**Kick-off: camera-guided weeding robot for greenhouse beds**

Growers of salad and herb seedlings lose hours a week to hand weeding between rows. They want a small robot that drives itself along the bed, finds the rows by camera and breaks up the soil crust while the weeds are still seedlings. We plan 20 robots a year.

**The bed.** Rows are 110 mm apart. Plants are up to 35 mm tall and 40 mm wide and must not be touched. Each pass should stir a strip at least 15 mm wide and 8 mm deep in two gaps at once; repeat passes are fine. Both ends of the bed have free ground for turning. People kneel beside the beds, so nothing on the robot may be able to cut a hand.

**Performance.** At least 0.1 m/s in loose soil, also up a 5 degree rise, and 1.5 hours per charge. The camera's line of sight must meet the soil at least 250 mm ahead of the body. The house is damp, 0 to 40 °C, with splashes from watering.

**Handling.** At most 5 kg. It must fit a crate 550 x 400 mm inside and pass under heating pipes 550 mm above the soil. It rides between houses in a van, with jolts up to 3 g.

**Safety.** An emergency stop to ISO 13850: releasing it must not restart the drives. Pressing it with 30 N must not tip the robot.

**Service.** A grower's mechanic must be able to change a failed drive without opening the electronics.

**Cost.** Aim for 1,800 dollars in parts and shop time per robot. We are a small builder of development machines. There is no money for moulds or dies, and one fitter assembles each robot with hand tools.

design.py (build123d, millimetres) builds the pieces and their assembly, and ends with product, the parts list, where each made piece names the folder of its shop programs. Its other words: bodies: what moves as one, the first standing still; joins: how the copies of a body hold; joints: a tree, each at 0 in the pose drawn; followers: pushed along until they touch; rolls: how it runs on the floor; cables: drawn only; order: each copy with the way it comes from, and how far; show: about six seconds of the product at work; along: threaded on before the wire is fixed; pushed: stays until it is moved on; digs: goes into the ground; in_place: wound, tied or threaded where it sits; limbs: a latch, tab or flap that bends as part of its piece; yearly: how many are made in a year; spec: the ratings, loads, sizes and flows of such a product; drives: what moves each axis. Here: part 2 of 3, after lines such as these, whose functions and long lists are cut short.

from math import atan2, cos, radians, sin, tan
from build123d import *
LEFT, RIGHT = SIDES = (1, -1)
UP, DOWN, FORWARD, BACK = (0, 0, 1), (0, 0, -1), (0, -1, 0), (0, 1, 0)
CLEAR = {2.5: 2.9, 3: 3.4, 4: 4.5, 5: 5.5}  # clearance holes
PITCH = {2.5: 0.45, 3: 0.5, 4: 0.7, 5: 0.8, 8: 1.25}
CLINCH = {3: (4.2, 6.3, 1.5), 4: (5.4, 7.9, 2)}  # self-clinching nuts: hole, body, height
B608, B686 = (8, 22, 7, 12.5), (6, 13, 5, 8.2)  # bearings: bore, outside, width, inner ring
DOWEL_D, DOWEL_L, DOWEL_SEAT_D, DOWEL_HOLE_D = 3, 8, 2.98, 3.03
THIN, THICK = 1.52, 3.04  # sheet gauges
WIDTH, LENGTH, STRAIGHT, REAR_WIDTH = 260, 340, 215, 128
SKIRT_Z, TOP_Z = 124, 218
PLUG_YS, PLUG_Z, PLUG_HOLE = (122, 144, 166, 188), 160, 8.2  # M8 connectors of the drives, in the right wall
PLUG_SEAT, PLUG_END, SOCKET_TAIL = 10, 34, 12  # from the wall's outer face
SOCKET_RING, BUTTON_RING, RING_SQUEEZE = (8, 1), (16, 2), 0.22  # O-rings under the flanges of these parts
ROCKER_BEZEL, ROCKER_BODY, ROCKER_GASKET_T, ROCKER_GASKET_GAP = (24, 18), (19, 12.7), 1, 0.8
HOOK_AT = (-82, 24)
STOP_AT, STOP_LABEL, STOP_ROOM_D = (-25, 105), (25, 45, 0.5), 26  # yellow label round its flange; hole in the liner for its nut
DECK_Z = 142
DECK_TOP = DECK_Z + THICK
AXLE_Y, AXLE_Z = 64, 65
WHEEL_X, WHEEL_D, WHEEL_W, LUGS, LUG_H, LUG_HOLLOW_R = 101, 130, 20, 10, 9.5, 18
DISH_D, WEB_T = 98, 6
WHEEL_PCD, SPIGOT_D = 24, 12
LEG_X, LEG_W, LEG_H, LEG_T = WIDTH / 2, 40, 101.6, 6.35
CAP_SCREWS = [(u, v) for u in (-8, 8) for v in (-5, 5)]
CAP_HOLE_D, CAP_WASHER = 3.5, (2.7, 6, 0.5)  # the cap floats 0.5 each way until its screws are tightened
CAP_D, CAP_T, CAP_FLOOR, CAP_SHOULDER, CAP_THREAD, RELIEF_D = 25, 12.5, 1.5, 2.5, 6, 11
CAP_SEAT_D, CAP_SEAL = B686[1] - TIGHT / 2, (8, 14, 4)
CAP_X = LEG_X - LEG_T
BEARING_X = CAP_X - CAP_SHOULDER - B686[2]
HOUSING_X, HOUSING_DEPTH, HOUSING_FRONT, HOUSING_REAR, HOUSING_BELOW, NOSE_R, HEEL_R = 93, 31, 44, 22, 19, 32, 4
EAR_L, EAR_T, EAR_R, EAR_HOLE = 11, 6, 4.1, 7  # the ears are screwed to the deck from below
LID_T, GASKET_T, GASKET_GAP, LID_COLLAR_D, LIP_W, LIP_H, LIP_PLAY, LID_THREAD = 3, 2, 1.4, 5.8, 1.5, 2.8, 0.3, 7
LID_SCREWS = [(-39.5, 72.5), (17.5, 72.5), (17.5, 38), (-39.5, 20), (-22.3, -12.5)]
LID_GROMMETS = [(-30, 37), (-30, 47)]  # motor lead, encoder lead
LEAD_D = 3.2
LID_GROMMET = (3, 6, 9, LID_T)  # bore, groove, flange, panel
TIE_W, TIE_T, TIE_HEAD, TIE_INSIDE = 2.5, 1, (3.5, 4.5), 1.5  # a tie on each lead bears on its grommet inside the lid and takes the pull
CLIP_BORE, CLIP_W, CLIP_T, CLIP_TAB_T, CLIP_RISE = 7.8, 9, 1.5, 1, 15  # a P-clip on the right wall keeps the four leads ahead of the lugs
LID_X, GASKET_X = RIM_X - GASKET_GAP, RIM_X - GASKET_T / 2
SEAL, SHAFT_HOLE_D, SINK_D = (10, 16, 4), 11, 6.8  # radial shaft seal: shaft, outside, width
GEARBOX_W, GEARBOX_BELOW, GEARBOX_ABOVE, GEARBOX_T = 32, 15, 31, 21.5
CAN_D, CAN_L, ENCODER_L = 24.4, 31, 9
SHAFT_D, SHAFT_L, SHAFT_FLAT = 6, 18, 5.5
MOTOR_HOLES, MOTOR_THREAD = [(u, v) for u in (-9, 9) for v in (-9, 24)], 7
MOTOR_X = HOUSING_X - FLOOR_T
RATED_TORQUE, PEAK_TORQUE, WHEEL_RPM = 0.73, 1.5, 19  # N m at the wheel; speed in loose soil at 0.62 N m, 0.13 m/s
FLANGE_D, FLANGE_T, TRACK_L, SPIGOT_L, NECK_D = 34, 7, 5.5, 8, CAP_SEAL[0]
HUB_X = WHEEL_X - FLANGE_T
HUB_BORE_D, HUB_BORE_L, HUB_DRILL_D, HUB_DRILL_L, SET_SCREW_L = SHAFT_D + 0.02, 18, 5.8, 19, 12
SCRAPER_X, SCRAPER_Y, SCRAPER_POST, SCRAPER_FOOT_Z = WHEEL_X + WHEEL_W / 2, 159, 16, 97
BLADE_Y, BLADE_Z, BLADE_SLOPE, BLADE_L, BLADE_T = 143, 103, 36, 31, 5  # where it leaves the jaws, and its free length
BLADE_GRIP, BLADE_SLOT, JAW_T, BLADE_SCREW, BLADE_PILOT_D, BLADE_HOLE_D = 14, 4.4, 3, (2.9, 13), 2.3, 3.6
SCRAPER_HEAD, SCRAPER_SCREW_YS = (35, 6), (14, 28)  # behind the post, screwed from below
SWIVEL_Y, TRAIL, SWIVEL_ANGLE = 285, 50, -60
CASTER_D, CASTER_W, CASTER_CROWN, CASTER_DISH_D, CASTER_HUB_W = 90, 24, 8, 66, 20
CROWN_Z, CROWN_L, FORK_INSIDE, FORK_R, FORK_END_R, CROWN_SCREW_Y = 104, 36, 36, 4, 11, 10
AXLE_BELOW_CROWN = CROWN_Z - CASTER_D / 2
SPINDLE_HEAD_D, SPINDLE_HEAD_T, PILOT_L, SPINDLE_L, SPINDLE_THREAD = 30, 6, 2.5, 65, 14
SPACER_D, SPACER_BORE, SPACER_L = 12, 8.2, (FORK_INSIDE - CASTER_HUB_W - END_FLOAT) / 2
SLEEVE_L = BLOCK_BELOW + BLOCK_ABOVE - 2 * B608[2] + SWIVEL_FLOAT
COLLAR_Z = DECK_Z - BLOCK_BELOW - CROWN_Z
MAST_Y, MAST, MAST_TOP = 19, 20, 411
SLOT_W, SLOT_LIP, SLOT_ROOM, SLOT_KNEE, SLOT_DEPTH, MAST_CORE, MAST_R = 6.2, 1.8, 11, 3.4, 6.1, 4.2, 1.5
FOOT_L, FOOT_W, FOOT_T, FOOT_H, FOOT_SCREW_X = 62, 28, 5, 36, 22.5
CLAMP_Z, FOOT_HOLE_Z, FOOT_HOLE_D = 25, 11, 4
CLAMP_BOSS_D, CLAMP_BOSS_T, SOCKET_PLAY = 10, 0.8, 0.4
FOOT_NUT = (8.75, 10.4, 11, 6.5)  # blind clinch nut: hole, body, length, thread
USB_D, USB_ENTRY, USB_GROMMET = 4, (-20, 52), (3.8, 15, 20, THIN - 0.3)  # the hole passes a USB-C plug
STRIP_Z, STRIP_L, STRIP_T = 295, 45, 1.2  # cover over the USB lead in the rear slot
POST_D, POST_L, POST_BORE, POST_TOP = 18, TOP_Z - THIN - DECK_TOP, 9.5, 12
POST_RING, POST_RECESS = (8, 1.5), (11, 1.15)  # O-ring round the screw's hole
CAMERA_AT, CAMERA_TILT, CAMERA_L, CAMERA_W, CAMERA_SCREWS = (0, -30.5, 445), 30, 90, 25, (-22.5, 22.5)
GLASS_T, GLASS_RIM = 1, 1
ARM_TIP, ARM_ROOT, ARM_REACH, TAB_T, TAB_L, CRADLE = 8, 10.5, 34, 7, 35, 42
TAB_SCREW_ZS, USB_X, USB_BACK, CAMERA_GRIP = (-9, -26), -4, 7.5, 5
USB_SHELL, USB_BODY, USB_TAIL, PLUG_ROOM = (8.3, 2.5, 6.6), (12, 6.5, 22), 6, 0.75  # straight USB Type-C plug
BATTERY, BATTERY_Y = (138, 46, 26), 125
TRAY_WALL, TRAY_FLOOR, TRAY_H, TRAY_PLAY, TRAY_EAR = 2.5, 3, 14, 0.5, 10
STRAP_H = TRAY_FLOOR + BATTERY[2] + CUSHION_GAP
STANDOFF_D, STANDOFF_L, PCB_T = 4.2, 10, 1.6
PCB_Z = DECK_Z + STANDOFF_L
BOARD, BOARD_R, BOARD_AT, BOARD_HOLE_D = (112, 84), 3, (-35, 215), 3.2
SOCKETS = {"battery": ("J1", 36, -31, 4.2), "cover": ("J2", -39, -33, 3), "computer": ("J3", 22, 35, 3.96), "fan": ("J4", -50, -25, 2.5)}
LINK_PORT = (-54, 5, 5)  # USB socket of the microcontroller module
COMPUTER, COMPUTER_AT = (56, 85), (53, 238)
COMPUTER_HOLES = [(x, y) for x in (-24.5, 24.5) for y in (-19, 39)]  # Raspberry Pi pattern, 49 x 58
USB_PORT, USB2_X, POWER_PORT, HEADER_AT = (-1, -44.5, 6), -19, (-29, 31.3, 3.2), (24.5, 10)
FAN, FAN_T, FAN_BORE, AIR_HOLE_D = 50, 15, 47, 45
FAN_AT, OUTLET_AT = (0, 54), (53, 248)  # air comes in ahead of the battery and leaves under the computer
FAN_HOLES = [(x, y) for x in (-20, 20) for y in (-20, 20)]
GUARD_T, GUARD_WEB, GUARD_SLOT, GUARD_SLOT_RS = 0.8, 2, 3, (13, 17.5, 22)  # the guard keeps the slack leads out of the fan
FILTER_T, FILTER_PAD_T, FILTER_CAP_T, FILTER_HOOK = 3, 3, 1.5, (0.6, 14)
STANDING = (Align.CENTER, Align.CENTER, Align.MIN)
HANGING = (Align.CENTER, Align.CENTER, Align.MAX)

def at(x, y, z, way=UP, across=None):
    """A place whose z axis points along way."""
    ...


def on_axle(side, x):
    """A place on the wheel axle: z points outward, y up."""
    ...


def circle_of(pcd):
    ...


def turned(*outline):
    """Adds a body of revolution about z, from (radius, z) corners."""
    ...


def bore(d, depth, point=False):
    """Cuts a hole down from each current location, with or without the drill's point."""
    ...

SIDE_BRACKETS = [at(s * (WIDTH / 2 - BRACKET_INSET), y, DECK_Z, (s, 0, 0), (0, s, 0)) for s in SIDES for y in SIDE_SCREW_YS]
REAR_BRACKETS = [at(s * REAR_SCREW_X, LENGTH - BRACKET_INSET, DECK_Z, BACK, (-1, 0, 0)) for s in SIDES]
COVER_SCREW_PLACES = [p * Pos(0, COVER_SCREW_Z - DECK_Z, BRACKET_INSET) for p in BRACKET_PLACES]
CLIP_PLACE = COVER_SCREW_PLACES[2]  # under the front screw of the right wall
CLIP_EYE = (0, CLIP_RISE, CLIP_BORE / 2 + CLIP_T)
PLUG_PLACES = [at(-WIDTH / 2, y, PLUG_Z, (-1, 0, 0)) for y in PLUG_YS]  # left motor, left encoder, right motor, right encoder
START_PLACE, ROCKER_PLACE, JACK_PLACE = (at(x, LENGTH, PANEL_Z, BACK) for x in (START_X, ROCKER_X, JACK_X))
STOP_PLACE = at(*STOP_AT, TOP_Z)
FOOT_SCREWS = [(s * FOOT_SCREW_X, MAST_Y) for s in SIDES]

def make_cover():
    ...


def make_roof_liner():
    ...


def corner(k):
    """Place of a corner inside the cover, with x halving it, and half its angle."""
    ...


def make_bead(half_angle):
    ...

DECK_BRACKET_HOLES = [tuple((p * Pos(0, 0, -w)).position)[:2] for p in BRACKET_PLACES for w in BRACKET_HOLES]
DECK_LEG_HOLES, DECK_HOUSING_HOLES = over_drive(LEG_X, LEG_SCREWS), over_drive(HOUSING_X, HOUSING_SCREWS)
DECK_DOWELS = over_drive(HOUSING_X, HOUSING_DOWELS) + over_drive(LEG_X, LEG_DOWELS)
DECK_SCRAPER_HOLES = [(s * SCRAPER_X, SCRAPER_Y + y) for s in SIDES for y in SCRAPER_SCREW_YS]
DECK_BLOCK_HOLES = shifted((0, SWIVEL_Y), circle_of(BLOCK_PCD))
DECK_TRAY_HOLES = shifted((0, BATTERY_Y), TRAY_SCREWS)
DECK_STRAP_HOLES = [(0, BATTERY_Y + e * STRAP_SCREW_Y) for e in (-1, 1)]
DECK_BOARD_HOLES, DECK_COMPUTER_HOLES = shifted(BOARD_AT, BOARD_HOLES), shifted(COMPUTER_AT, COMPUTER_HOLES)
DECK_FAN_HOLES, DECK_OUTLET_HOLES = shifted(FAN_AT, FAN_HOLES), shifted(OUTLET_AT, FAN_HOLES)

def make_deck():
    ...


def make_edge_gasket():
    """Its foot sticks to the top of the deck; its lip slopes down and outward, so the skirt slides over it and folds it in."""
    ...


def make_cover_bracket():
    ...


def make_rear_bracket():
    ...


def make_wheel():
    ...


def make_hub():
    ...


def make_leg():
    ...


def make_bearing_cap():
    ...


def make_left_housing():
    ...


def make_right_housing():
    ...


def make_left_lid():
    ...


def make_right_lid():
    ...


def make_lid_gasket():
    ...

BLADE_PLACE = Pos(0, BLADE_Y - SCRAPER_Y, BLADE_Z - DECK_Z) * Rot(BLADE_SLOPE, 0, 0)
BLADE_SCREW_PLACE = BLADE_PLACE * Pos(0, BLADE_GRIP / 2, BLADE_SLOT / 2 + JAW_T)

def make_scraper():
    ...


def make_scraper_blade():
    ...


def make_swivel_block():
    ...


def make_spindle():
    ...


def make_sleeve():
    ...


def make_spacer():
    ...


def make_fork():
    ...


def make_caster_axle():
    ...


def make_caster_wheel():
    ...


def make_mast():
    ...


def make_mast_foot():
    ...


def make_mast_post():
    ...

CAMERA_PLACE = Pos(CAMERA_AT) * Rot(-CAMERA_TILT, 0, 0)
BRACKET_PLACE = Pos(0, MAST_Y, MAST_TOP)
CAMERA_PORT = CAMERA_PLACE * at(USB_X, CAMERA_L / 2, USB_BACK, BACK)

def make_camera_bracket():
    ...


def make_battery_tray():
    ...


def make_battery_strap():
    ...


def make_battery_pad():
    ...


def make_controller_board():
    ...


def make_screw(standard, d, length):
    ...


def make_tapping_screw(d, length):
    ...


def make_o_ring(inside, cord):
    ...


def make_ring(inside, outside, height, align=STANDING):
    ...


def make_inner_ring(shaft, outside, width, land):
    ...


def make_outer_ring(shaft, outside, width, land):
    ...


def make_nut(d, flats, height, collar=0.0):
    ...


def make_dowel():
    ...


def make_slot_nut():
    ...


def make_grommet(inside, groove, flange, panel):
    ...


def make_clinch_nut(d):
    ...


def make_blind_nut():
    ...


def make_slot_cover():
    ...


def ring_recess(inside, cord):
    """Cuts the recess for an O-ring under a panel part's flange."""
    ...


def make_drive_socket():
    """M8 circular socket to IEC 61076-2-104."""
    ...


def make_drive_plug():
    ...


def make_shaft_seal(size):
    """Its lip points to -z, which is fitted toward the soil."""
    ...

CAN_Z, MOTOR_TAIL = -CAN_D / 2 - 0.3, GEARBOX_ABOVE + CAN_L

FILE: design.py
def make_gearmotor():
    with BuildPart() as motor:
        with BuildSketch():
            with Locations((0, (GEARBOX_ABOVE - GEARBOX_BELOW) / 2)):
                RectangleRounded(GEARBOX_W, GEARBOX_ABOVE + GEARBOX_BELOW, 3)
        extrude(amount=-GEARBOX_T)
        with Locations(at(0, GEARBOX_ABOVE, CAN_Z, BACK)):
            Cylinder(CAN_D / 2, CAN_L, align=STANDING)
        with Locations(at(0, MOTOR_TAIL, CAN_Z, BACK)):  # encoder magnet
            Cylinder(6, ENCODER_L - 3, align=STANDING)
        with Locations((0, MOTOR_TAIL, CAN_Z - 8.5)):  # six-way socket
            Box(14, ENCODER_L - 2, 4, align=(Align.CENTER, Align.MIN, Align.CENTER))
        bore(SHAFT_D + 0.06, GEARBOX_T - 3)
        with Locations(*MOTOR_HOLES):
            bore(3, MOTOR_THREAD)
    return motor.part


def make_gearmotor_shaft():
    with BuildPart() as shaft:
        with Locations((0, 0, 3.1 - GEARBOX_T)):
            Cylinder(SHAFT_D / 2, GEARBOX_T - 3.1 + SHAFT_L, align=STANDING)
        chamfer(shaft.edges().sort_by(Axis.Z)[-1], 0.4)
        with Locations((0, SHAFT_D / 2 - SHAFT_FLAT, 4)):
            Box(SHAFT_D, 1, SHAFT_L, align=(Align.CENTER, Align.MAX, Align.MIN), mode=Mode.SUBTRACT)
    return shaft.part


def make_camera():
    half = CAMERA_W / 2
    with BuildPart() as camera:
        with BuildSketch():
            SlotOverall(CAMERA_L, CAMERA_W, rotation=90)
        extrude(amount=half, both=True)
        fillet(camera.edges().group_by(Axis.Z)[-1], 2)
        with BuildSketch(Plane.XY.offset(-half)):
            SlotOverall(CAMERA_L - 2 * GLASS_RIM, CAMERA_W - 2 * GLASS_RIM, rotation=90)
        extrude(amount=GLASS_T, mode=Mode.SUBTRACT)
        with Locations(*[(0, y, half) for y in CAMERA_SCREWS]):
            bore(3, 3.5)
        with Locations(at(half, 0, 4, (1, 0, 0))):  # 1/4-20 tripod thread
            bore(6.35, 7)
        with Locations(*[(s * half, 0, 4) for s in SIDES]):  # sunk panel round the vents
            Box(0.6, 60, 9, mode=Mode.SUBTRACT)
        vents = [(s * half, e * (6 + 2.4 * k), 4) for s in SIDES for e in (-1, 1) for k in range(10)]
        with Locations(*vents):
            Box(2.4, 1.2, 6, mode=Mode.SUBTRACT)
        with Locations(at(USB_X, CAMERA_L / 2, USB_BACK, BACK)):  # USB-C socket
            Box(*USB_SHELL, align=HANGING, mode=Mode.SUBTRACT)
    return camera.part


def make_camera_plug():
    with BuildPart() as plug:
        Box(USB_SHELL[0] + 0.04, USB_SHELL[1] + 0.04, USB_SHELL[2], align=HANGING)  # the socket's springs grip the shell
        with BuildSketch():
            RectangleRounded(*USB_BODY[:2], 2.5)
        extrude(amount=USB_BODY[2])
        with Locations((0, 0, USB_BODY[2])):
            Cone(3, USB_D / 2 + 0.3, USB_TAIL, align=STANDING)
    return plug.part


def make_camera_glass():
    with BuildPart() as glass:
        with BuildSketch(Plane.XY.offset(-CAMERA_W / 2)):
            SlotOverall(CAMERA_L - 2 * GLASS_RIM, CAMERA_W - 2 * GLASS_RIM, rotation=90)
        extrude(amount=GLASS_T)
        for y, d in ((-32.5, 8), (-17.5, 10), (11.5, 7), (32.5, 10)):  # colour imager, left imager, projector, right imager
            with Locations(at(0, y, -CAMERA_W / 2, DOWN)):
                bore(d, 0.4)
    return glass.part


def make_cable_hook():
    with BuildPart() as hook:
        Box(10, 18, 1.5, align=STANDING)
        with BuildSketch(Plane.YZ):
            with BuildLine():
                FilletPolyline((7.5, 1), (7.5, 17), (-5, 17), (-5, 11), radius=5)
            trace(line_width=1.5)
        extrude(amount=3, both=True)
    return hook.part


def make_lead_clip():
    """Its bore is drawn as the four leads squeeze the liner."""
    outside = CLIP_BORE / 2 + CLIP_T
    with BuildPart() as clip:
        with BuildSketch(Plane.YZ):
            with Locations((-CLIP_W / 2, 0)):
                Rectangle(CLIP_W / 2 + CLIP_RISE, CLIP_TAB_T, align=Align.MIN)
            with Locations(CLIP_EYE[1:]):
                Circle(outside)
                Circle(CLIP_BORE / 2, mode=Mode.SUBTRACT)
        extrude(amount=CLIP_W / 2, both=True)
        with Locations((0, 0, CLIP_TAB_T)):
            bore(CLEAR[3], CLIP_TAB_T)
    return clip.part


def make_lead_tie():
    with BuildPart() as tie:
        add(make_ring(LEAD_D, LEAD_D + 2 * TIE_T, TIE_W, HANGING))
        with Locations((LEAD_D / 2 + TIE_T / 2, 0)):
            Box(*TIE_HEAD, TIE_W, align=(Align.MIN, Align.CENTER, Align.MAX))
    return tie.part


def make_battery():
    with BuildPart() as battery:
        Box(*BATTERY, align=STANDING)
        fillet(battery.edges(), 2.5)
    return battery.part


def make_computer():
    with BuildPart() as computer:
        with BuildSketch():
            RectangleRounded(*COMPUTER, 3)
            with Locations(*COMPUTER_HOLES):
                Circle(2.75 / 2, mode=Mode.SUBTRACT)
        extrude(amount=PCB_T)
        for x, w, length, h in ((USB2_X, 14, 17, 16), (USB_PORT[0], 14, 17, 16), (17.75, 16, 21, 13.5)):  # USB, USB 3, Ethernet
            with Locations((x, USB_PORT[1], PCB_T)):
                Box(w, length, h, align=(Align.CENTER, Align.MIN, Align.MIN))
        with Locations(*[(x, USB_PORT[1], USB_PORT[2] + dz) for x in (USB2_X, USB_PORT[0]) for dz in (0, 8)]):
            Box(12.4, 16, 5, mode=Mode.SUBTRACT)
        with Locations(POWER_PORT):  # USB-C supply socket
            Box(7.4, 9, 3.2, align=(Align.MIN, Align.CENTER, Align.CENTER))
            Box(2 * USB_SHELL[2], *USB_SHELL[:2], mode=Mode.SUBTRACT)
        with Locations((*HEADER_AT, PCB_T)):
            Box(5, 51, 8.5, align=STANDING)
        with Locations((-3, 10, PCB_T)):  # heat sink
            Box(30, 40, 5, align=STANDING)
            with GridLocations(4.1, 0, 8, 1):
                Box(1.3, 40, 15, align=STANDING)
    return computer.part


def make_fan():
    with BuildPart() as fan:
        with BuildSketch():
            RectangleRounded(FAN, FAN, 3)
            Circle(FAN_BORE / 2, mode=Mode.SUBTRACT)
            Circle(12)
            with Locations(*FAN_HOLES):
                Circle(CLEAR[3] / 2, mode=Mode.SUBTRACT)
        extrude(amount=FAN_T)
        with Locations((0, 0, FAN_T)), PolarLocations(17.5, 4):  # struts
            Box(13, 2, 1.2, align=HANGING)
        with Locations((0, 0, 7)), PolarLocations(16.7, 7):  # blades
            Box(11.4, 11, 0.8, rotation=(45, 0, 0))
    return fan.part


def make_fan_guard():
    with BuildPart() as guard:
        with BuildSketch():
            RectangleRounded(FAN, FAN, 3)
            for r in reversed(GUARD_SLOT_RS):
                Circle(r + GUARD_SLOT / 2, mode=Mode.SUBTRACT)
                Circle(r - GUARD_SLOT / 2)
            Rectangle(FAN, GUARD_WEB)
            Rectangle(GUARD_WEB, FAN)
            with Locations(*FAN_HOLES):
                Circle(CLEAR[3] / 2, mode=Mode.SUBTRACT)
        extrude(amount=GUARD_T)
    return guard.part


def grille(size):
    with BuildSketch() as bars:
        RectangleRounded(size, size, 3)
        Circle(AIR_HOLE_D / 2, mode=Mode.SUBTRACT)
        with GridLocations(6, 0, 7, 1):
            Rectangle(1.2, FAN_BORE)
        Rectangle(FAN_BORE, 1.2)
    return bars.sketch


def make_fan_filter():
    with BuildPart() as guard:
        extrude(grille(FAN), amount=-FILTER_T)
        with GridLocations(FAN, 0, 2, 1):  # notches for the cap's hooks
            Box(2, FILTER_HOOK[1] + 1, FILTER_T / 2, align=HANGING, mode=Mode.SUBTRACT)
        with Locations(*[at(x, y, -FILTER_T, DOWN) for x, y in FAN_HOLES]):
            CounterSinkHole(CLEAR[3] / 2, SINK_D / 2, FILTER_T, counter_sink_angle=90)
    return guard.part


def make_filter_pad():
    with BuildPart() as pad:
        with BuildSketch(Plane.XY.offset(-FILTER_T)):
            RectangleRounded(FAN - 1, FAN - 1, 3)
        extrude(amount=-FILTER_PAD_T)
    return pad.part


def make_filter_cap():
    size, inside = FAN + 2 * FILTER_CAP_T, FILTER_T + FILTER_PAD_T
    with BuildPart() as cap:
        extrude(Pos(0, 0, -inside) * grille(size), amount=-FILTER_CAP_T)
        with BuildSketch(Plane.XY.offset(-inside)):
            RectangleRounded(size, size, 3)
            RectangleRounded(FAN, FAN, 3, mode=Mode.SUBTRACT)
        extrude(amount=inside - 0.5)
        with BuildSketch(Plane.XZ):
            Polygon((FAN / 2 - FILTER_HOOK[0], -FILTER_T / 2), (FAN / 2, -FILTER_T / 2), (FAN / 2, -0.5), align=None)
            mirror(about=Plane.YZ)
        extrude(amount=FILTER_HOOK[1] / 2, both=True)
    return cap.part


def make_stop_switch():
    with BuildPart() as switch:
        turned((0, -24), (7.5, -24), (7.5, -10), (8, -10), (8, 0), (12, 0), (12, 5), (6, 5), (6, 10), (14, 11), (14, 16), (9, 19), (0, 20))
        ring_recess(*BUTTON_RING)
        with Locations((0, 0, -24)), GridLocations(7, 6, 2, 2):
            Box(0.5, 2.8, 6, align=HANGING)
    return switch.part


def make_start_button():
    with BuildPart() as button:
        turned((0, -16), (7, -16), (7, -10), (8, -10), (8, 0), (12, 0), (12, 2), (11, 3), (6.5, 3), (6.5, 2), (6, 2), (6, 3.5), (0, 3.5))
        ring_recess(*BUTTON_RING)
        with Locations((-3.5, 0, -16), (3.5, 0, -16)):
            Box(0.5, 2.8, 5, align=HANGING)
    return button.part


def make_rocker_switch():
    with BuildPart() as switch:
        with BuildSketch(Plane.XY.offset(ROCKER_GASKET_GAP)):  # bezel, under a moulded boot
            RectangleRounded(*ROCKER_BEZEL, 2)
        extrude(amount=3 - ROCKER_GASKET_GAP)
        Box(*ROCKER_BODY, 11, align=HANGING)
        Box(*ROCKER_BODY, ROCKER_GASKET_GAP, align=STANDING)
        with BuildSketch(Plane.XZ):
            Polygon((-10, 3), (10, 3), (9, 6.8), (0, 5.3), (-9, 4.8), align=None)
        extrude(amount=6.5, both=True)
        with Locations((-3.5, 0, -11), (3.5, 0, -11)):
            Box(0.8, 4.8, 6.1, align=HANGING)
    return switch.part


def make_rocker_gasket():
    with BuildPart() as gasket:
        with BuildSketch(Plane.XY.offset(ROCKER_GASKET_GAP / 2)):
            RectangleRounded(*ROCKER_BEZEL, 2)
            Rectangle(*ROCKER_BODY, mode=Mode.SUBTRACT)
        extrude(amount=ROCKER_GASKET_T / 2, both=True)
    return gasket.part


def make_charge_socket():
    with BuildPart() as socket:
        turned((0, -13), (3.25, -13), (3.25, -8), (4, -8), (4, 0), (6.5, 0), (6.5, 1.5), (5, 1.5), (5, 5), (2.85, 5), (2.85, -4), (1, -4), (1, 4), (0, 4))
        ring_recess(*SOCKET_RING)
    return socket.part


def make_charge_cap():
    with BuildPart() as cap:
        turned((0, 5), (5, 5), (5, 1.5), (7, 1.5), (7, 7), (6, 8), (0, 8))
    return cap.part


# ---------------------------------------------------------------- places

SWIVEL = Pos(0, SWIVEL_Y, CROWN_Z) * Rot(0, 0, SWIVEL_ANGLE)
CASTER = SWIVEL * at(0, TRAIL, -AXLE_BELOW_CROWN, (1, 0, 0))
SWIVEL_BEARINGS = [SWIVEL * Pos(0, 0, COLLAR_Z + k * (B608[2] + SLEEVE_L)) for k in (0, 1)]
CASTER_ENDS = [CASTER, CASTER * Rot(180, 0, 0)]
CASTER_BEARINGS = [p * Pos(0, 0, CASTER_HUB_W / 2 - B608[2]) for p in CASTER_ENDS]
NUT_Z = COLLAR_Z + 2 * B608[2] + SLEEVE_L
SLOT_NUTS = [at(0, MAST_Y - MAST / 2, TOP_Z + CLAMP_Z, FORWARD)] + [at(0, MAST_Y + MAST / 2, MAST_TOP + z, BACK) for z in TAB_SCREW_ZS]
INSIDE_WALL = Pos(0, 0, -THIN) * Rot(180, 0, 0)
SCRAPERS = [Pos(s * SCRAPER_X, SCRAPER_Y, DECK_Z) for s in SIDES]
FILTERS = [Pos(*spot, DECK_Z) for spot in (FAN_AT, OUTLET_AT)]


def on_lid(x, spots):
    """Places on the two lids or housing rims, with z toward the middle of the robot."""
    return [at(s * x, AXLE_Y + u, AXLE_Z + v, (-s, 0, 0)) for s in SIDES for u, v in spots]


def round_axle(x, spots):
    return [on_axle(s, x) * Pos(u, v) for s in SIDES for u, v in spots]


def level(z, spots, way=UP):
    return [at(x, y, z, way) for x, y in spots]


# All screws are bought with a nylon locking patch, which their standard names leave out
SCREWS = {"Cover screw": ("ISO7380", 3, 8), "Bracket screw": ("ISO4762", 3, 10), "Mast screw": ("ISO4762", 5, 25), "Foot screw": ("ISO7380", 5, 12),
          "Clamp screw": ("ISO7380", 5, 10), "Tab screw": ("ISO7380", 5, 12), "Camera screw": ("ISO4762", 3, 8), "Motor screw": ("ISO10642", 3, 10),
          "Lid screw": ("ISO7380", 3, 10), "Set screw": ("ISO4026", 4, SET_SCREW_L), "Wheel screw": ("ISO7380", 4, 12), "Cap screw": ("ISO7380", 2.5, 12),
          "Drive screw": ("ISO4762", 4, 8), "Housing screw": ("ISO4762", 3, 12), "Scraper screw": ("ISO7380", 4, 12), "Block screw": ("ISO4762", 4, 8),
          "Crown screw": ("ISO4762", 4, 8), "Axle screw": ("ISO7380", 5, 10), "Tray screw": ("ISO4762", 3, 6), "Strap screw": ("ISO4762", 3, 5),
          "Board screw": ("ISO4762", 3, 6), "Computer screw": ("ISO4762", 2.5, 6), "Fan screw": ("ISO10642", 3, 25), "Outlet screw": ("ISO10642", 3, 8)}

if __name__ == "__main__":
    screw = {name: make_screw(*size) for name, size in SCREWS.items()}
    standoff = {d: make_ring(d, STANDOFF_D, STANDOFF_L) for d in (2.5, 3)}
    inner = {b: make_inner_ring(*b) for b in (B608, B686)}
    outer = {b: make_outer_ring(*b) for b in (B608, B686)}
    clinch_nut = {d: make_clinch_nut(d) for d in CLINCH}
    side_bracket, rear_bracket, dowel, wheel, hub, leg, cap = make_cover_bracket(), make_rear_bracket(), make_dowel(), make_wheel(), make_hub(), make_leg(), make_bearing_cap()
    gasket, seal, cap_seal, motor, shaft = make_lid_gasket(), make_shaft_seal(SEAL), make_shaft_seal(CAP_SEAL), make_gearmotor(), make_gearmotor_shaft()
    scraper, blade, blade_screw, spacer, cap_washer = make_scraper(), make_scraper_blade(), make_tapping_screw(*BLADE_SCREW), make_spacer(), make_ring(*CAP_WASHER)
    lid_grommet, slot_nut, blind_nut, panel_nut, fan_nut = make_grommet(*LID_GROMMET), make_slot_nut(), make_blind_nut(), make_nut(8, 13, 4), make_nut(3, 5.5, 2.4)
    fan_filter, filter_pad, filter_cap = make_fan_filter(), make_filter_pad(), make_filter_cap()
    socket_ring, button_ring, lead_tie = make_o_ring(*SOCKET_RING), make_o_ring(*BUTTON_RING), make_lead_tie()
    front_bead, side_bead, rear_bead = (make_bead(corner(k)[1]) for k in (1, 2, 3))
    assembly = Compound(children=[
        Pos(0, 0, DECK_Z) * make_deck(),  # Deck-1
        Pos(0, 0, TOP_Z) * make_cover(),  # Cover-1
        Pos(0, 0, TOP_Z - THIN) * make_roof_liner(),  # Roof liner-1
        Pos(0, 0, DECK_TOP) * make_edge_gasket(),  # Edge gasket-1
        *[p * side_bracket for p in SIDE_BRACKETS],  # Cover bracket
        *[p * rear_bracket for p in REAR_BRACKETS],  # Rear bracket
        *[p * screw["Bracket screw"] for p in level(DECK_TOP, DECK_BRACKET_HOLES)],  # Bracket screw
        *[p * Pos(0, 0, CLIP_TAB_T if p is CLIP_PLACE else 0) * screw["Cover screw"] for p in COVER_SCREW_PLACES],  # Cover screw
        CLIP_PLACE * make_lead_clip(),  # Lead clip-1
        *[corner(k)[0] * front_bead for k in (1, 0)],  # Front bead
        *[corner(k)[0] * side_bead for k in (2, 5)],  # Side bead
        *[corner(k)[0] * rear_bead for k in (3, 4)],  # Rear bead
        *[p * dowel for p in level(DECK_TOP, DECK_DOWELS, DOWN)],  # Dowel
        on_axle(LEFT, HOUSING_X) * make_left_housing(),  # Left housing-1
        on_axle(RIGHT, HOUSING_X) * make_right_housing(),  # Right housing-1
        on_axle(LEFT, LID_X) * make_left_lid(),  # Left lid-1
        on_axle(RIGHT, LID_X) * make_right_lid(),  # Right lid-1
        *[on_axle(LEFT, s * GASKET_X - GASKET_T / 2) * gasket for s in SIDES],  # Lid gasket
        *[p * screw["Lid screw"] for p in on_lid(LID_X - LID_T, LID_SCREWS)],  # Lid screw
        *[p * lid_grommet for p in on_lid(LID_X - LID_T, LID_GROMMETS)],  # Lid grommet
        *[p * lead_tie for p in on_lid(LID_X + TIE_INSIDE, LID_GROMMETS)],  # Lead tie
        *[p * clinch_nut[3] for p in level(DECK_TOP, DECK_HOUSING_HOLES)],  # Housing nut
        *[p * screw["Housing screw"] for p in level(DECK_Z - EAR_T, DECK_HOUSING_HOLES, DOWN)],  # Housing screw
        *[p * seal for p in on_lid(MOTOR_X, [(0, 0)])],  # Shaft seal
        *[on_axle(s, MOTOR_X) * motor for s in SIDES],  # Gearmotor
        *[on_axle(s, MOTOR_X) * shaft for s in SIDES],  # Gearmotor shaft
        *[p * screw["Motor screw"] for p in round_axle(HOUSING_X, MOTOR_HOLES)],  # Motor screw
        *[on_axle(s, HUB_X) * hub for s in SIDES],  # Hub
        *[on_axle(s, HUB_X) * at(0, SHAFT_D / 2 - SHAFT_FLAT - SET_SCREW_L, FLANGE_T / 2, FORWARD) * screw["Set screw"] for s in SIDES],  # Set screw
        *[on_axle(s, WHEEL_X) * wheel for s in SIDES],  # Wheel
        *[p * screw["Wheel screw"] for p in round_axle(WHEEL_X + WEB_T, circle_of(WHEEL_PCD))],  # Wheel screw
        *[on_axle(s, LEG_X) * leg for s in SIDES],  # Leg
        *[on_axle(s, BEARING_X) * outer[B686] for s in SIDES],  # Leg bearing outer
        *[on_axle(s, BEARING_X) * inner[B686] for s in SIDES],  # Leg bearing inner
        *[on_axle(s, CAP_X) * cap for s in SIDES],  # Bearing cap
        *[on_axle(s, CAP_X - CAP_T + CAP_SEAL[2]) * cap_seal for s in SIDES],  # Cap seal
        *[p * cap_washer for p in round_axle(LEG_X, CAP_SCREWS)],  # Cap washer
        *[p * screw["Cap screw"] for p in round_axle(LEG_X + CAP_WASHER[2], CAP_SCREWS)],  # Cap screw
        *[p * screw["Drive screw"] for p in level(DECK_TOP, DECK_LEG_HOLES)],  # Drive screw
        *[p * scraper for p in SCRAPERS],  # Scraper
        *[p * BLADE_PLACE * blade for p in SCRAPERS],  # Scraper blade
        *[p * BLADE_SCREW_PLACE * blade_screw for p in SCRAPERS],  # Blade screw
        *[p * clinch_nut[4] for p in level(DECK_TOP, DECK_SCRAPER_HOLES)],  # Scraper nut
        *[p * screw["Scraper screw"] for p in level(DECK_Z - SCRAPER_HEAD[1], DECK_SCRAPER_HOLES, DOWN)],  # Scraper screw
        Pos(0, SWIVEL_Y, DECK_Z) * make_swivel_block(),  # Swivel block-1
        *[p * screw["Block screw"] for p in level(DECK_TOP, DECK_BLOCK_HOLES)],  # Block screw
        *[p * outer[B608] for p in SWIVEL_BEARINGS],  # Swivel bearing outer
        *[p * inner[B608] for p in SWIVEL_BEARINGS],  # Swivel bearing inner
        SWIVEL * make_spindle(),  # Spindle-1
        SWIVEL * Pos(0, 0, COLLAR_Z + B608[2]) * make_sleeve(),  # Sleeve-1
        SWIVEL * Pos(0, 0, NUT_Z) * spacer,  # Spacer-1
        SWIVEL * Pos(0, 0, NUT_Z + SPACER_L) * make_nut(8, 13, 6.8, 2.4),  # Spindle nut-1
        SWIVEL * make_fork(),  # Fork-1
        *[SWIVEL * at(0, e * CROWN_SCREW_Y, -THICK, DOWN) * screw["Crown screw"] for e in (-1, 1)],  # Crown screw
        CASTER * make_caster_wheel(),  # Caster wheel-1
        *[p * outer[B608] for p in CASTER_BEARINGS],  # Caster bearing outer
        *[p * inner[B608] for p in CASTER_BEARINGS],  # Caster bearing inner
        CASTER * Pos(0, 0, -FORK_INSIDE / 2) * make_caster_axle(),  # Caster axle-1
        *[p * Pos(0, 0, CASTER_HUB_W / 2) * spacer for p in CASTER_ENDS],  # Spacer
        *[p * Pos(0, 0, FORK_INSIDE / 2 + THICK) * screw["Axle screw"] for p in CASTER_ENDS],  # Axle screw
        Pos(0, MAST_Y, TOP_Z) * make_mast_foot(),  # Mast foot-1
        *[p * screw["Foot screw"] for p in level(TOP_Z + FOOT_T, FOOT_SCREWS)],  # Foot screw
        *[p * blind_nut for p in level(TOP_Z - THIN, FOOT_SCREWS, DOWN)],  # Foot nut
        Pos(0, MAST_Y, TOP_Z) * make_mast(),  # Mast-1
        Pos(0, MAST_Y, DECK_TOP) * make_mast_post(),  # Mast post-1
        Pos(0, MAST_Y, TOP_Z - THIN - POST_RECESS[1] / 2) * make_o_ring(*POST_RING),  # Post seal-1
        at(0, MAST_Y, TOP_Z - THIN - POST_TOP, DOWN) * screw["Mast screw"],  # Mast screw-1
        Pos(0, MAST_Y + MAST / 2, STRIP_Z) * make_slot_cover(),  # Slot cover-1
        Pos(*USB_ENTRY, TOP_Z - (THIN - USB_GROMMET[3]) / 2) * make_grommet(*USB_GROMMET),  # Roof grommet-1
        *[p * slot_nut for p in SLOT_NUTS],  # Slot nut
        SLOT_NUTS[0] * Pos(0, 0, (FOOT_W - MAST) / 2 + CLAMP_BOSS_T) * screw["Clamp screw"],  # Clamp screw-1
        BRACKET_PLACE * make_camera_bracket(),  # Camera bracket-1
        *[p * Pos(0, 0, TAB_T) * screw["Tab screw"] for p in SLOT_NUTS[1:]],  # Tab screw
        CAMERA_PLACE * make_camera(),  # Camera-1
        CAMERA_PLACE * make_camera_glass(),  # Camera glass-1
        CAMERA_PORT * make_camera_plug(),  # Camera plug-1
        *[CAMERA_PLACE * Pos(0, y, CAMERA_W / 2 + CAMERA_GRIP) * screw["Camera screw"] for y in CAMERA_SCREWS],  # Camera screw
        Pos(*HOOK_AT, TOP_Z) * make_cable_hook(),  # Cable hook-1
        Pos(0, BATTERY_Y, DECK_TOP) * make_battery_tray(),  # Battery tray-1
        *[p * screw["Tray screw"] for p in level(DECK_TOP + TRAY_FLOOR, DECK_TRAY_HOLES)],  # Tray screw
        Pos(0, BATTERY_Y, DECK_TOP + TRAY_FLOOR) * make_battery(),  # Battery-1
        Pos(0, BATTERY_Y, DECK_TOP) * make_battery_strap(),  # Battery strap-1
        Pos(0, BATTERY_Y, DECK_TOP + STRAP_H) * make_battery_pad(),  # Battery pad-1
        *[p * screw["Strap screw"] for p in level(DECK_TOP + THIN, DECK_STRAP_HOLES)],  # Strap screw
        *[p * standoff[3] for p in level(DECK_Z, DECK_BOARD_HOLES)],  # Board standoff
        Pos(*BOARD_AT, PCB_Z) * make_controller_board(),  # Controller board-1
        *[p * screw["Board screw"] for p in level(PCB_Z + PCB_T, DECK_BOARD_HOLES)],  # Board screw

        *[p * standoff[2.5] for p in level(DECK_Z, DECK_COMPUTER_HOLES)],  # Computer standoff
        Pos(*COMPUTER_AT, PCB_Z) * make_computer(),  # Computer-1
        *[p * screw["Computer screw"] for p in level(PCB_Z + PCB_T, DECK_COMPUTER_HOLES)],  # Computer screw
        Pos(*FAN_AT, DECK_TOP) * make_fan(),  # Fan-1
        Pos(*FAN_AT, DECK_TOP + FAN_T) * make_fan_guard(),  # Fan guard-1
        *[p * fan_filter for p in FILTERS],  # Fan filter
        *[p * filter_pad for p in FILTERS],  # Filter pad
        *[p * filter_cap for p in FILTERS],  # Filter cap
        *[p * screw["Outlet screw"] for p in level(DECK_Z - FILTER_T, DECK_OUTLET_HOLES, DOWN)],  # Outlet screw
        *[p * screw["Fan screw"] for p in level(DECK_Z - FILTER_T, DECK_FAN_HOLES, DOWN)],  # Fan screw
        *[p * fan_nut for p in level(DECK_TOP + FAN_T + GUARD_T, DECK_FAN_HOLES)],  # Fan nut
        PLUG_PLACES[0] * make_drive_socket(),  # Motor socket-1
        PLUG_PLACES[1] * make_drive_socket(),  # Encoder socket-1
        PLUG_PLACES[2] * make_drive_socket(),  # Right motor socket-1
        PLUG_PLACES[3] * make_drive_socket(),  # Right encoder socket-1
        PLUG_PLACES[0] * make_drive_plug(),  # Motor plug-1
        PLUG_PLACES[1] * make_drive_plug(),  # Encoder plug-1
        PLUG_PLACES[2] * make_drive_plug(),  # Right motor plug-1
        PLUG_PLACES[3] * make_drive_plug(),  # Right encoder plug-1
        STOP_PLACE * make_ring(*STOP_LABEL),  # Stop label-1
        STOP_PLACE * make_stop_switch(),  # Stop switch-1
        STOP_PLACE * INSIDE_WALL * make_nut(16, 19, 3),  # Stop switch nut-1
        START_PLACE * make_start_button(),  # Start button-1
        START_PLACE * INSIDE_WALL * make_nut(16, 19, 3),  # Start button nut-1
        ROCKER_PLACE * make_rocker_switch(),  # Power switch-1
        ROCKER_PLACE * make_rocker_gasket(),  # Power switch gasket-1
        *[p * Pos(0, 0, SOCKET_RING[1] * (1 - RING_SQUEEZE) / 2) * socket_ring for p in (*PLUG_PLACES, JACK_PLACE)],  # Socket seal
        *[p * Pos(0, 0, BUTTON_RING[1] * (1 - RING_SQUEEZE) / 2) * button_ring for p in (STOP_PLACE, START_PLACE)],  # Button seal
        JACK_PLACE * make_charge_socket(),  # Charge socket-1
        JACK_PLACE * make_charge_cap(),  # Charge cap-1
        *[p * INSIDE_WALL * panel_nut for p in (*PLUG_PLACES, JACK_PLACE)],  # Socket nut
    ])


# ---------------------------------------------------------------- product

def made(name, material, finish, **more):
    return {name: {"folder": name.lower().replace(" ", "_"), "material": material, "finish": finish, **more}}


def copies(name, count, batch=0):
    """The names of one batch of a piece's copies: batch 0 is on the left, 1 on the right."""
    return [f"{name}-{batch * count + k + 1}" for k in range(count)]


def thread(male, d, pitch, start, end):
    return {"male": male, "d": d, "pitch": pitch, "from": list(start), "to": list(end)}


def put(names, way=None, travel=None):
    step = {"put": [names] if isinstance(names, str) else names}
    return step | {"from": list(way), "travel": travel} if way else step


def axis_of(place):
    return [round(v, 6) for v in place.z_axis.direction]


def wheel_body(k):
    return [f"{name}-{k + 1}" for name in ("Wheel", "Hub", "Set screw", "Gearmotor shaft", "Leg bearing inner")] + copies("Wheel screw", 4, k)


def drive_steps(k):
    """One drive is built on the bench, with its wheel, and goes up beside its leg. It comes down the same way, with the cover on."""
    n, hand, out, inward = k + 1, ("Left", "Right")[k], (SIDES[k], 0, 0), (-SIDES[k], 0, 0)
    return [
        put(f"Leg-{n}", DOWN, 15), put(copies("Drive screw", 4, k), UP, 15),
        {"group": f"cap {n}", "steps": [
            put(f"Bearing cap-{n}"), put([f"Leg bearing outer-{n}", f"Leg bearing inner-{n}"], inward, 15), put(f"Cap seal-{n}", inward, 10)]},
        {"group": f"lid {n}", "steps": [put(f"{hand} lid-1"), put(copies("Lid grommet", 2, k), inward, 10), put(f"Lid gasket-{n}", out, 10)]},
        {"group": f"drive {n}", "steps": [
            put(f"{hand} housing-1"), put(f"Shaft seal-{n}", inward, 40), put([f"Gearmotor-{n}", f"Gearmotor shaft-{n}"], inward, 55),
            put(copies("Motor screw", 4, k), out, 20), put(f"@lid {n}", inward, 15), {"put": copies("Lead tie", 2, k), "in_place": "tied"},
            put(copies("Lid screw", len(LID_SCREWS), k), inward, 15),
            put(f"Hub-{n}", out, 25), put(f"Set screw-{n}", DOWN, 20), put(f"Wheel-{n}", out, 35),
            put(copies("Wheel screw", 4, k), out, 30), put(f"@cap {n}", out, 20)]},
        put(f"@drive {n}", DOWN, 110), put(copies("Housing screw", 4, k), DOWN, 15),
        # The cap has centred itself on the stub; its screws, with their captive washers, are tightened last.
        put(copies("Cap washer", 4, k), out, 5), put(copies("Cap screw", 4, k), out, 15),
        {"group": f"scraper {n}", "steps": [
            put(f"Scraper-{n}"), put(f"Scraper blade-{n}", out, 25), put(f"Blade screw-{n}", axis_of(BLADE_PLACE), 20)]},
        {"put": [f"@scraper {n}"], "path": [[25 * inward[0], 0, 0], [0, 0, -60]]}, put(copies("Scraper screw", 2, k), DOWN, 15)]


def cable(d, colour, *points):
    return {"d": d, "finish": f"{colour} rubber", "through": [["chassis", [round(v, 2) for v in p], list(way)] for p, way in points]}


def pin(socket, number):
    _, x, y, pitch = SOCKETS[socket]
    return BOARD_AT[0] + x + (number - 1) * pitch, BOARD_AT[1] + y, PCB_Z + PCB_T


def into(socket, number, rise=16):
    """The last two points of a lead that comes down into a socket of the controller board."""
    x, y, z = pin(socket, number)
    return ((x, y, z + rise), DOWN), ((x, y, z), DOWN)


def out_of_motor(side, k):
    """Motor lead (k = 0) or encoder lead (k = 1), from the gearmotor's socket out through the lid."""
    x, top, (u, v) = side * (MOTOR_X + CAN_Z - 8.5), AXLE_Z + MOTOR_TAIL + 4.5, LID_GROMMETS[k]
    return (((x, AXLE_Y - 7, top - 2.2 + 3.2 * k), (side * 0.5, -1, 0.05)), ((side * (LID_X + 17 - 2 * k), AXLE_Y + u + 5, AXLE_Z + v + 12 - k), (0, -0.6, -1)),
            ((side * (LID_X + TIE_INSIDE + TIE_W), AXLE_Y + u, AXLE_Z + v), (-side, 0, 0)), ((side * (LID_X - LID_T - 3), AXLE_Y + u, AXLE_Z + v), (-side, 0, 0)))


def to_plug(k):
    """The last points of a drive's lead: through the clip and up to the right wall."""
    x, y, (out, up) = -WIDTH / 2 - PLUG_END, PLUG_YS[k], ((1, 1), (-1, 1), (1, -1), (-1, -1))[k]
    clip = [(tuple((CLIP_PLACE * Pos(CLIP_EYE) * Pos(e * CLIP_W / 2, up * LEAD_D / 2, out * LEAD_D / 2)).position), BACK) for e in (1, -1)]
    return (*clip, ((-146 - 2 * out, 48, 137 + 3 * up), (-0.7, 1, -0.2)), ((x - 14 - 3 * k, y - 34, PLUG_Z - 24 - k), (-0.2, 1, 0.2)),
            ((x - 13, y - 12, PLUG_Z - 7), (0.1, 1, 0.8)), ((x, y, PLUG_Z), (1, 0, 0)))


# The cover's harness: its leads lie side by side in a slack loop over the battery, in the order of their columns in the plug
HARNESS = {"left motor": (1.5,), "left encoder": (2.5,), "charge": (4, 4), "start": (5, 5), "stop": (6, 11), "right encoder": (7.5,), "right motor": (9.5,), "power": (10, 12)}
LOOP = [((-57.5, 160), FORWARD), ((-30, 132), (1, 0, 0)), ((50, 132), (1, 0, 0)), ((77, 105), FORWARD), ((50, 78), (-1, 0, 0)), ((-55, 78), (-1, 0, 0)), ((-84, 107), BACK)]
LOOP_Z, LANE = 198, 3.7


def lane(name, row=0):
    """From the plug on the board round the loop; of two leads in a lane, row is -1 for the lower and 1 for the upper."""
    left = (list(HARNESS).index(name) - (len(HARNESS) - 1) / 2) * LANE
    x, y, z = pin("cover", HARNESS[name][row > 0])
    y += (row - 1) * SOCKETS["cover"][3] / 2
    return [((x, y, z), UP), ((x, y, z + 22), UP), *[((u - left * way[1], v + left * way[0], LOOP_Z + 1.3 * row), way) for (u, v), way in LOOP]]


def to_wall(name, k):
    """On from the loop to a drive's socket in the right wall."""
    points, y = lane(name), PLUG_YS[k]
    x = points[-1][0][0]
    return cable(LEAD_D, "black", *points, ((x - 1, y + 3, LOOP_Z - 17), DOWN), ((SOCKET_TAIL - WIDTH / 2, y, PLUG_Z), (-1, 0, 0)))


def to_panel(name, place, apart, reach, d, colours):
    """Two leads, on from the loop to the terminals of a part on the rear wall."""
    leads = []
    for row, colour in zip((-1, 1), colours):
        points, (x, y, z) = lane(name, row), (place * Pos(row * apart / 2, 0, -reach)).position
        (u, _, w), _ = points[-1]
        leads.append(cable(d, colour, *points, ((u, 205, w), BACK), ((x - 6, y - 36, z + 6 + row), (0.5, 1, -0.2)), ((x, y, z), BACK)))
    return leads


def to_stop(row):
    """A two-core lead for one contact of the stop switch; it leaves the loop below the other leads."""
    points, (x, y) = lane("stop", row), STOP_AT
    (u, v, w), way = points[-3]
    return cable(2.4, "yellow", *points[:-3], ((u, v, w - 8), way), ((x + 3.5, y + 3 * row, TOP_Z - 27.5 + 1.3 * row), (-1, 0, 0)))


def from_battery(k, d, colour, column, behind):
    """One of the pack's leads, back over its top; the thermistor's goes to the socket's second row."""
    end, y, (u, v, w) = BATTERY[0] / 2, BATTERY_Y + 14 - 5 * k, pin("battery", column)
    return cable(d, colour, ((end, y, DECK_TOP + 20), (1, 0, 0)), ((end + 11, y, DECK_TOP + 31), UP), ((end, y, DECK_TOP + 42), (-1, 0, 0)),
                 ((12 - 5 * k, 162 - 3 * k, DECK_TOP + 42), (-0.4, 1, 0)), ((u, v + behind, w + 20), DOWN), ((u, v + behind, w), DOWN))


def on_computer(x, y, z):
    return COMPUTER_AT[0] + x, COMPUTER_AT[1] + y, PCB_Z + z


USB_WAY, SLOT_Y = axis_of(CAMERA_PORT), MAST_Y + MAST / 2 - SLOT_DEPTH + USB_D / 2 + 0.3
USB_END, LINK_END = (on_computer(x, USB_PORT[1] + 8, USB_PORT[2] + 8) for x in (USB_PORT[0], USB2_X))
LINK_START = (BOARD_AT[0] + LINK_PORT[0], BOARD_AT[1] + LINK_PORT[1], PCB_Z + PCB_T + LINK_PORT[2])
BLACK_PAINT, BLACK, WHITE, BARE, STAINLESS = "#26221f paint", "#1c1b1a plastic", "#f1ecdf plastic", "aluminium", "stainless steel"
ANODISED = "black anodised"
SHEET, BAR = "aluminium 5052-H32", "aluminium 6061-T6"
GEARMOTOR = "worm gear motor JGY-370, 12 V 6 W, 200:1, 30 rpm, 0.73 N m, stall 1.5 A, with two-channel Hall encoder"
CAMERA = "stereo depth camera RealSense D435, USB 5 V 2 W"
FILTER = "fan filter 50 mm: guard, washable open-cell pad and snap-off cap"
JACK = "sealed DC jack 5.5x2.1, IP67, 24 V 5 A, with captive cap"
POLES = {"Motor": 3, "Encoder": 4, "Right motor": 5, "Right encoder": 6}  # the first two are the left drive's; no plug fits another socket
BEADS = [name for where in ("Front", "Side", "Rear") for name in copies(f"{where} bead", 2)]
CASTER_AXIS = axis_of(CASTER)
CAMERA_AXIS = axis_of(CAMERA_PLACE)

product = {
    "name": "Image-recognition weeding robot",
    "yearly": 20,
    "pieces": {
        **made("Cover", SHEET, BLACK_PAINT), **made("Deck", SHEET, BARE), **made("Roof liner", "foam", "black foam"),
        **made("Cover bracket", BAR, BARE), **made("Rear bracket", BAR, BARE),
        **made("Left housing", BAR, ANODISED), **made("Right housing", BAR, ANODISED), **made("Left lid", "ASA", BLACK), **made("Right lid", "ASA", BLACK),
        **made("Lid gasket", "foam", "black foam"), **made("Hub", "stainless steel 303", STAINLESS), **made("Wheel", "PETG", "#d8cec6 plastic"),
        **made("Leg", BAR, BLACK_PAINT), **made("Bearing cap", BAR, ANODISED), **made("Scraper", "ASA", WHITE), **made("Scraper blade", "rubber EPDM", "#f1ecdf rubber"),
        **made("Swivel block", BAR, BARE), **made("Sleeve", BAR, BARE), **made("Spacer", BAR, BARE),
        **made("Spindle", "stainless steel 303", STAINLESS, threads=[thread(True, 8, PITCH[8], (0, 0, SPINDLE_L), (0, 0, SPINDLE_L - SPINDLE_THREAD))]),
        **made("Fork", SHEET, BLACK_PAINT), **made("Caster axle", "stainless steel 303", STAINLESS), **made("Caster wheel", "acetal (POM)", BLACK),
        **made("Mast", "aluminium 6063-T6", BARE), **made("Mast post", BAR, BARE), **made("Mast foot", "ASA", WHITE), **made("Camera bracket", "ASA", "#dcd4cc plastic"),
        **made("Battery tray", "ASA", BLACK), **made("Battery strap", SHEET, BARE), **made("Battery pad", "foam", "black foam"),
        **made("Controller board", "FR4", "green plastic"),
        **{name: {"bought": f"{standard} M{d}x{length}", "material": "stainless steel 304", "finish": STAINLESS} for name, (standard, d, length) in SCREWS.items()},
        **{name: {"bought": "{} M{}x{}".format(*SCREWS[name]), "finish": "brass"} for name in ("Foot screw", "Clamp screw")},
        "Dowel": {"bought": f"ISO2338 {DOWEL_D}x{DOWEL_L}"},
        "Blade screw": {"bought": "TAPPING {}x{}".format(*BLADE_SCREW), "material": "stainless steel 304", "finish": STAINLESS},
        "Cap washer": {"bought": "ISO7089 M2.5", "material": "stainless steel 304", "finish": "blackened steel"},
        "Housing nut": {"bought": "CLINCH M3"}, "Scraper nut": {"bought": "CLINCH M4"},
        "Spindle nut": {"bought": "ISO7040 M8"}, "Fan nut": {"bought": "ISO4032 M3"},
        "Foot nut": {"bought": "blind self-clinching nut M5, closed end", "finish": "zinc steel", "grams": 3,
                     "threads": [thread(False, 5, PITCH[5], (0, 0, -1.4), (0, 0, FOOT_NUT[3]))]},
        "Board standoff": {"bought": f"STANDOFF M3x{STANDOFF_L}"}, "Computer standoff": {"bought": f"STANDOFF M2.5x{STANDOFF_L}"},
        **{f"{where} bearing {ring}": {"bought": f"stainless ball bearing S{size}-2RS with two contact seals", "material": "stainless steel 420", "finish": STAINLESS, "grams": grams}
           for where, size, weights in (("Leg", 686, (2, 0.7)), ("Swivel", 608, (8.5, 3.5)), ("Caster", 608, (8.5, 3.5))) for ring, grams in zip(("outer", "inner"), weights)},
        **{name: {"bought": "radial shaft seal {}x{}x{} NBR".format(*size), "material": "rubber NBR", "finish": "black rubber", "grams": 1}
           for name, size in (("Shaft seal", SEAL), ("Cap seal", CAP_SEAL))},
        **{f"{where} seal": {"bought": "ORING {}x{}".format(*size), "material": "rubber EPDM"} for where, size in (("Post", POST_RING), ("Socket", SOCKET_RING), ("Button", BUTTON_RING))},
        "Power switch gasket": {"bought": "panel gasket for a 19 x 13 rocker", "material": "silicone", "finish": "black rubber", "grams": 0.2},
        "Edge gasket": {"bought": "self-adhesive EPDM lip seal profile, mitred and glued to a ring", "material": "rubber EPDM", "finish": "black rubber", "grams": 26},
        **{f"{where} grommet": {"bought": f"rubber grommet, {inside} bore, for a {groove} mm hole in a {panel:.1f} mm panel", "material": "rubber EPDM", "finish": "black rubber", "grams": 0.3}
           for where, (inside, groove, _, panel) in (("Lid", LID_GROMMET),)},
        "Roof grommet": {"bought": "slit sealing grommet IP65 for a 4 mm lead, for a 15 hole", "material": "rubber EPDM", "finish": "black rubber", "grams": 1.5},
        "Slot cover": {"bought": "cover strip for a 6 mm slot", "material": "PP", "finish": "grey plastic", "grams": 0.5},
        **{f"{where} bead": {"bought": "bead of neutral-cure silicone sealant", "material": "silicone", "finish": "black rubber", "grams": 1.5} for where in ("Front", "Side", "Rear")},
        "Gearmotor": {"bought": GEARMOTOR, "finish": "zinc steel", "grams": 170, "threads": [thread(False, 3, PITCH[3], (u, v, 0), (u, v, -MOTOR_THREAD)) for u, v in MOTOR_HOLES]},
        "Gearmotor shaft": {"bought": GEARMOTOR, "material": "steel C45", "finish": "steel", "grams": 8},
        "Slot nut": {"bought": "T-slot nut M5 for a 6 mm slot", "finish": "zinc steel", "grams": 2, "threads": [thread(False, 5, PITCH[5], (0, 0, -0.6), (0, 0, 0.9 - SLOT_DEPTH))]},
        "Camera": {"bought": CAMERA, "finish": "aluminium", "grams": 68, "threads": [
            *[thread(False, 3, PITCH[3], (0, y, CAMERA_W / 2), (0, y, CAMERA_W / 2 - 3.5)) for y in CAMERA_SCREWS],
            thread(False, 6.35, 1.27, (CAMERA_W / 2, 0, 4), (CAMERA_W / 2 - 7, 0, 4))]},
        "Camera plug": {"bought": "USB 3 Type-C plug moulded on its lead", "finish": "black plastic", "grams": 4},
        "Camera glass": {"bought": CAMERA, "finish": "black plastic", "grams": 4},
        "Cable hook": {"bought": "self-adhesive nylon cable hook", "material": "PA6", "finish": "#b9b3ae plastic", "grams": 1},
        "Lead clip": {"bought": "P-clip 7 mm, stainless band with EPDM liner, for M3", "material": "stainless steel 304", "finish": "black rubber", "grams": 2},
        "Lead tie": {"bought": "cable tie 2.5 mm, cut short", "material": "PA6", "finish": "black plastic", "grams": 0.1},
        "Battery": {"bought": "lithium battery pack 3S 11.1 V 5 Ah with protection board and thermistor, charge cut-off below 0 C and above 45 C", "finish": "blue plastic", "grams": 390},
        "Computer": {"bought": "single-board computer Raspberry Pi 4, 5 V 7 W, with heat sink", "finish": "#2f7a45 plastic", "grams": 75},
        "Fan": {"bought": "fan 50x50x15, 5 V 1.2 W, 28 m3/h", "finish": "black plastic", "grams": 27},
        "Fan guard": {"bought": "flat finger guard for a 50 mm fan, deburred", "material": "stainless steel 304", "finish": STAINLESS, "grams": 10},
        "Fan filter": {"bought": FILTER, "material": "PA6", "finish": "black plastic", "grams": 4},
        "Filter pad": {"bought": FILTER, "material": "foam", "finish": "black foam", "grams": 0.3},
        "Filter cap": {"bought": FILTER, "material": "PA6", "finish": "black plastic", "grams": 4},
        **{f"{use} socket": {"bought": f"sealed M8 panel socket, {poles}-pole, 30 V 2 A", "finish": "chrome", "grams": 5,
                             "threads": [thread(True, 8, 1, (0, 0, 0), (0, 0, -9)), thread(False, 8, 1, (0, 0, PLUG_SEAT), (0, 0, 3))]} for use, poles in POLES.items()},
        **{f"{use} plug": {"bought": f"sealed M8 plug moulded on its lead, {poles}-pole, 30 V 2 A", "finish": "black plastic", "grams": 5,
                           "threads": [thread(True, 8, 1, (0, 0, PLUG_SEAT), (0, 0, 4))]} for use, poles in POLES.items()},
        "Stop label": {"bought": "self-adhesive yellow polyester ring label for a stop switch", "material": "PETG", "finish": "#e3b818 plastic", "grams": 0.7},
        "Stop switch": {"bought": "emergency stop switch 16 mm, IP65, latching, two normally closed contacts, 24 V 3 A", "finish": "red plastic", "grams": 18,
                        "threads": [thread(True, 16, 1, (0, 0, 0), (0, 0, -10))]},
        "Start button": {"bought": "push button switch 16 mm, IP67, normally open, 24 V 2 A", "finish": "green plastic", "grams": 9,
                         "threads": [thread(True, 16, 1, (0, 0, 0), (0, 0, -10))]},
        **{f"{name} nut": {"bought": "panel nut M16x1", "finish": "black plastic", "grams": 1, "threads": [thread(False, 16, 1, (0, 0, 0), (0, 0, 3))]}
           for name in ("Stop switch", "Start button")},
        "Power switch": {"bought": "sealed rocker switch with boot, IP65, 24 V 10 A", "finish": "black plastic", "grams": 6},
        "Charge socket": {"bought": JACK, "finish": "black plastic", "grams": 5, "threads": [thread(True, 8, 1, (0, 0, 0), (0, 0, -8))]},
        "Charge cap": {"bought": JACK, "material": "silicone", "finish": "black rubber", "grams": 1}, "Socket nut": {"bought": "ISO4035 M8x1"},
    },
    "bodies": {
        "chassis": ["Deck-1"], "left wheel": wheel_body(0), "right wheel": wheel_body(1),
        "caster fork": ["Fork-1", "Spindle-1", "Sleeve-1", "Spindle nut-1", "Caster axle-1", *copies("Spacer", 3), *copies("Crown screw", 2), *copies("Axle screw", 2),
                        *copies("Swivel bearing inner", 2), *copies("Caster bearing inner", 2)],
        "caster wheel": ["Caster wheel-1", *copies("Caster bearing outer", 2)],
    },
    "joins": [
        *[[name, "Deck-1", "press"] for name in copies("Dowel", 8)],
        # Standoffs and these nuts are self-clinching
        *[[name, "Deck-1", "press"] for name in copies("Board standoff", 4) + copies("Computer standoff", 4) + copies("Housing nut", 8) + copies("Scraper nut", 4)],
        *[[name, "Cover-1", "press"] for name in copies("Foot nut", 2)],
        ["Edge gasket-1", "Deck-1", "glue"], ["Battery pad-1", "Battery strap-1", "glue"], ["Cable hook-1", "Cover-1", "glue"], ["Roof liner-1", "Cover-1", "glue"],
        ["Stop label-1", "Cover-1", "glue"],
        # The sealant of the corners also beds the roof's grommet and fills its slit.
        *[[name, "Cover-1", "glue"] for name in [*BEADS, "Roof grommet-1"]],
        *[[name, "Cover-1", "snap"] for name in ("Power switch-1", "Roof grommet-1")],
        *[[f"Filter cap-{n}", f"Fan filter-{n}", "snap"] for n in (1, 2)], ["Slot cover-1", "Mast-1", "snap"], ["Camera plug-1", "Camera-1", "press"],
        *[[f"Shaft seal-{n}", f"{hand} housing-1", "press"] for n, hand in ((1, "Left"), (2, "Right"))],
        *[[name, f"{hand} lid-1", "snap"] for k, hand in enumerate(("Left", "Right")) for name in copies("Lid grommet", 2, k)],
        *[[f"{name}-{n}", f"Bearing cap-{n}", "press"] for name in ("Leg bearing outer", "Cap seal") for n in (1, 2)],
        *[[name, "Swivel block-1", "press"] for name in copies("Swivel bearing outer", 2)],
        *[[name, "Caster wheel-1", "press"] for name in copies("Caster bearing outer", 2)],
    ],
    "joints": [
        *[{"name": name, "type": "hinge", "on": "chassis", "moves": name, "at": [s * (WHEEL_X + WHEEL_W / 2), AXLE_Y, AXLE_Z], "axis": [1, 0, 0]}
          for name, s in (("left wheel", LEFT), ("right wheel", RIGHT))],
        {"name": "caster swivel", "type": "hinge", "on": "chassis", "moves": "caster fork", "at": [0, SWIVEL_Y, DECK_Z], "axis": [0, 0, 1]},
        {"name": "caster wheel", "type": "hinge", "on": "caster fork", "moves": "caster wheel", "at": list(CASTER.position), "axis": CASTER_AXIS},
    ],
    # The worm gears lock when the motors are off, so the drives have no brakes.
    "drives": [{"joint": name, "by": [f"Gearmotor-{n}", f"Gearmotor shaft-{n}"], "rated": RATED_TORQUE, "peak": PEAK_TORQUE, "speed": 6 * WHEEL_RPM, "brake": False}
               for n, name in ((1, "left wheel"), (2, "right wheel"))],
    "limbs": [{"name": f"{hand} blade", "of": f"Scraper blade-{n}", "box": [[-WHEEL_W, -BLADE_L - 1, -BLADE_T], [WHEEL_W, -1, BLADE_T]],
               "at": list((SCRAPERS[n - 1] * BLADE_PLACE * Pos(0, -1)).position), "axis": [1, 0, 0], "range": [-55, 40]} for n, hand in ((1, "left"), (2, "right"))],
    "followers": [{"joint": f"{hand} blade", "between": [f"{hand} blade", f"Wheel-{n}"], "pushed": True} for n, hand in ((1, "left"), (2, "right"))],
    "digs": ["Wheel-1", "Wheel-2"],  # the lugs bite into the soil
    "rolls": {"along": list(FORWARD), "wheels": [["left wheel", "Wheel-1"], ["right wheel", "Wheel-2"], ["caster wheel", "Caster wheel-1"]]},
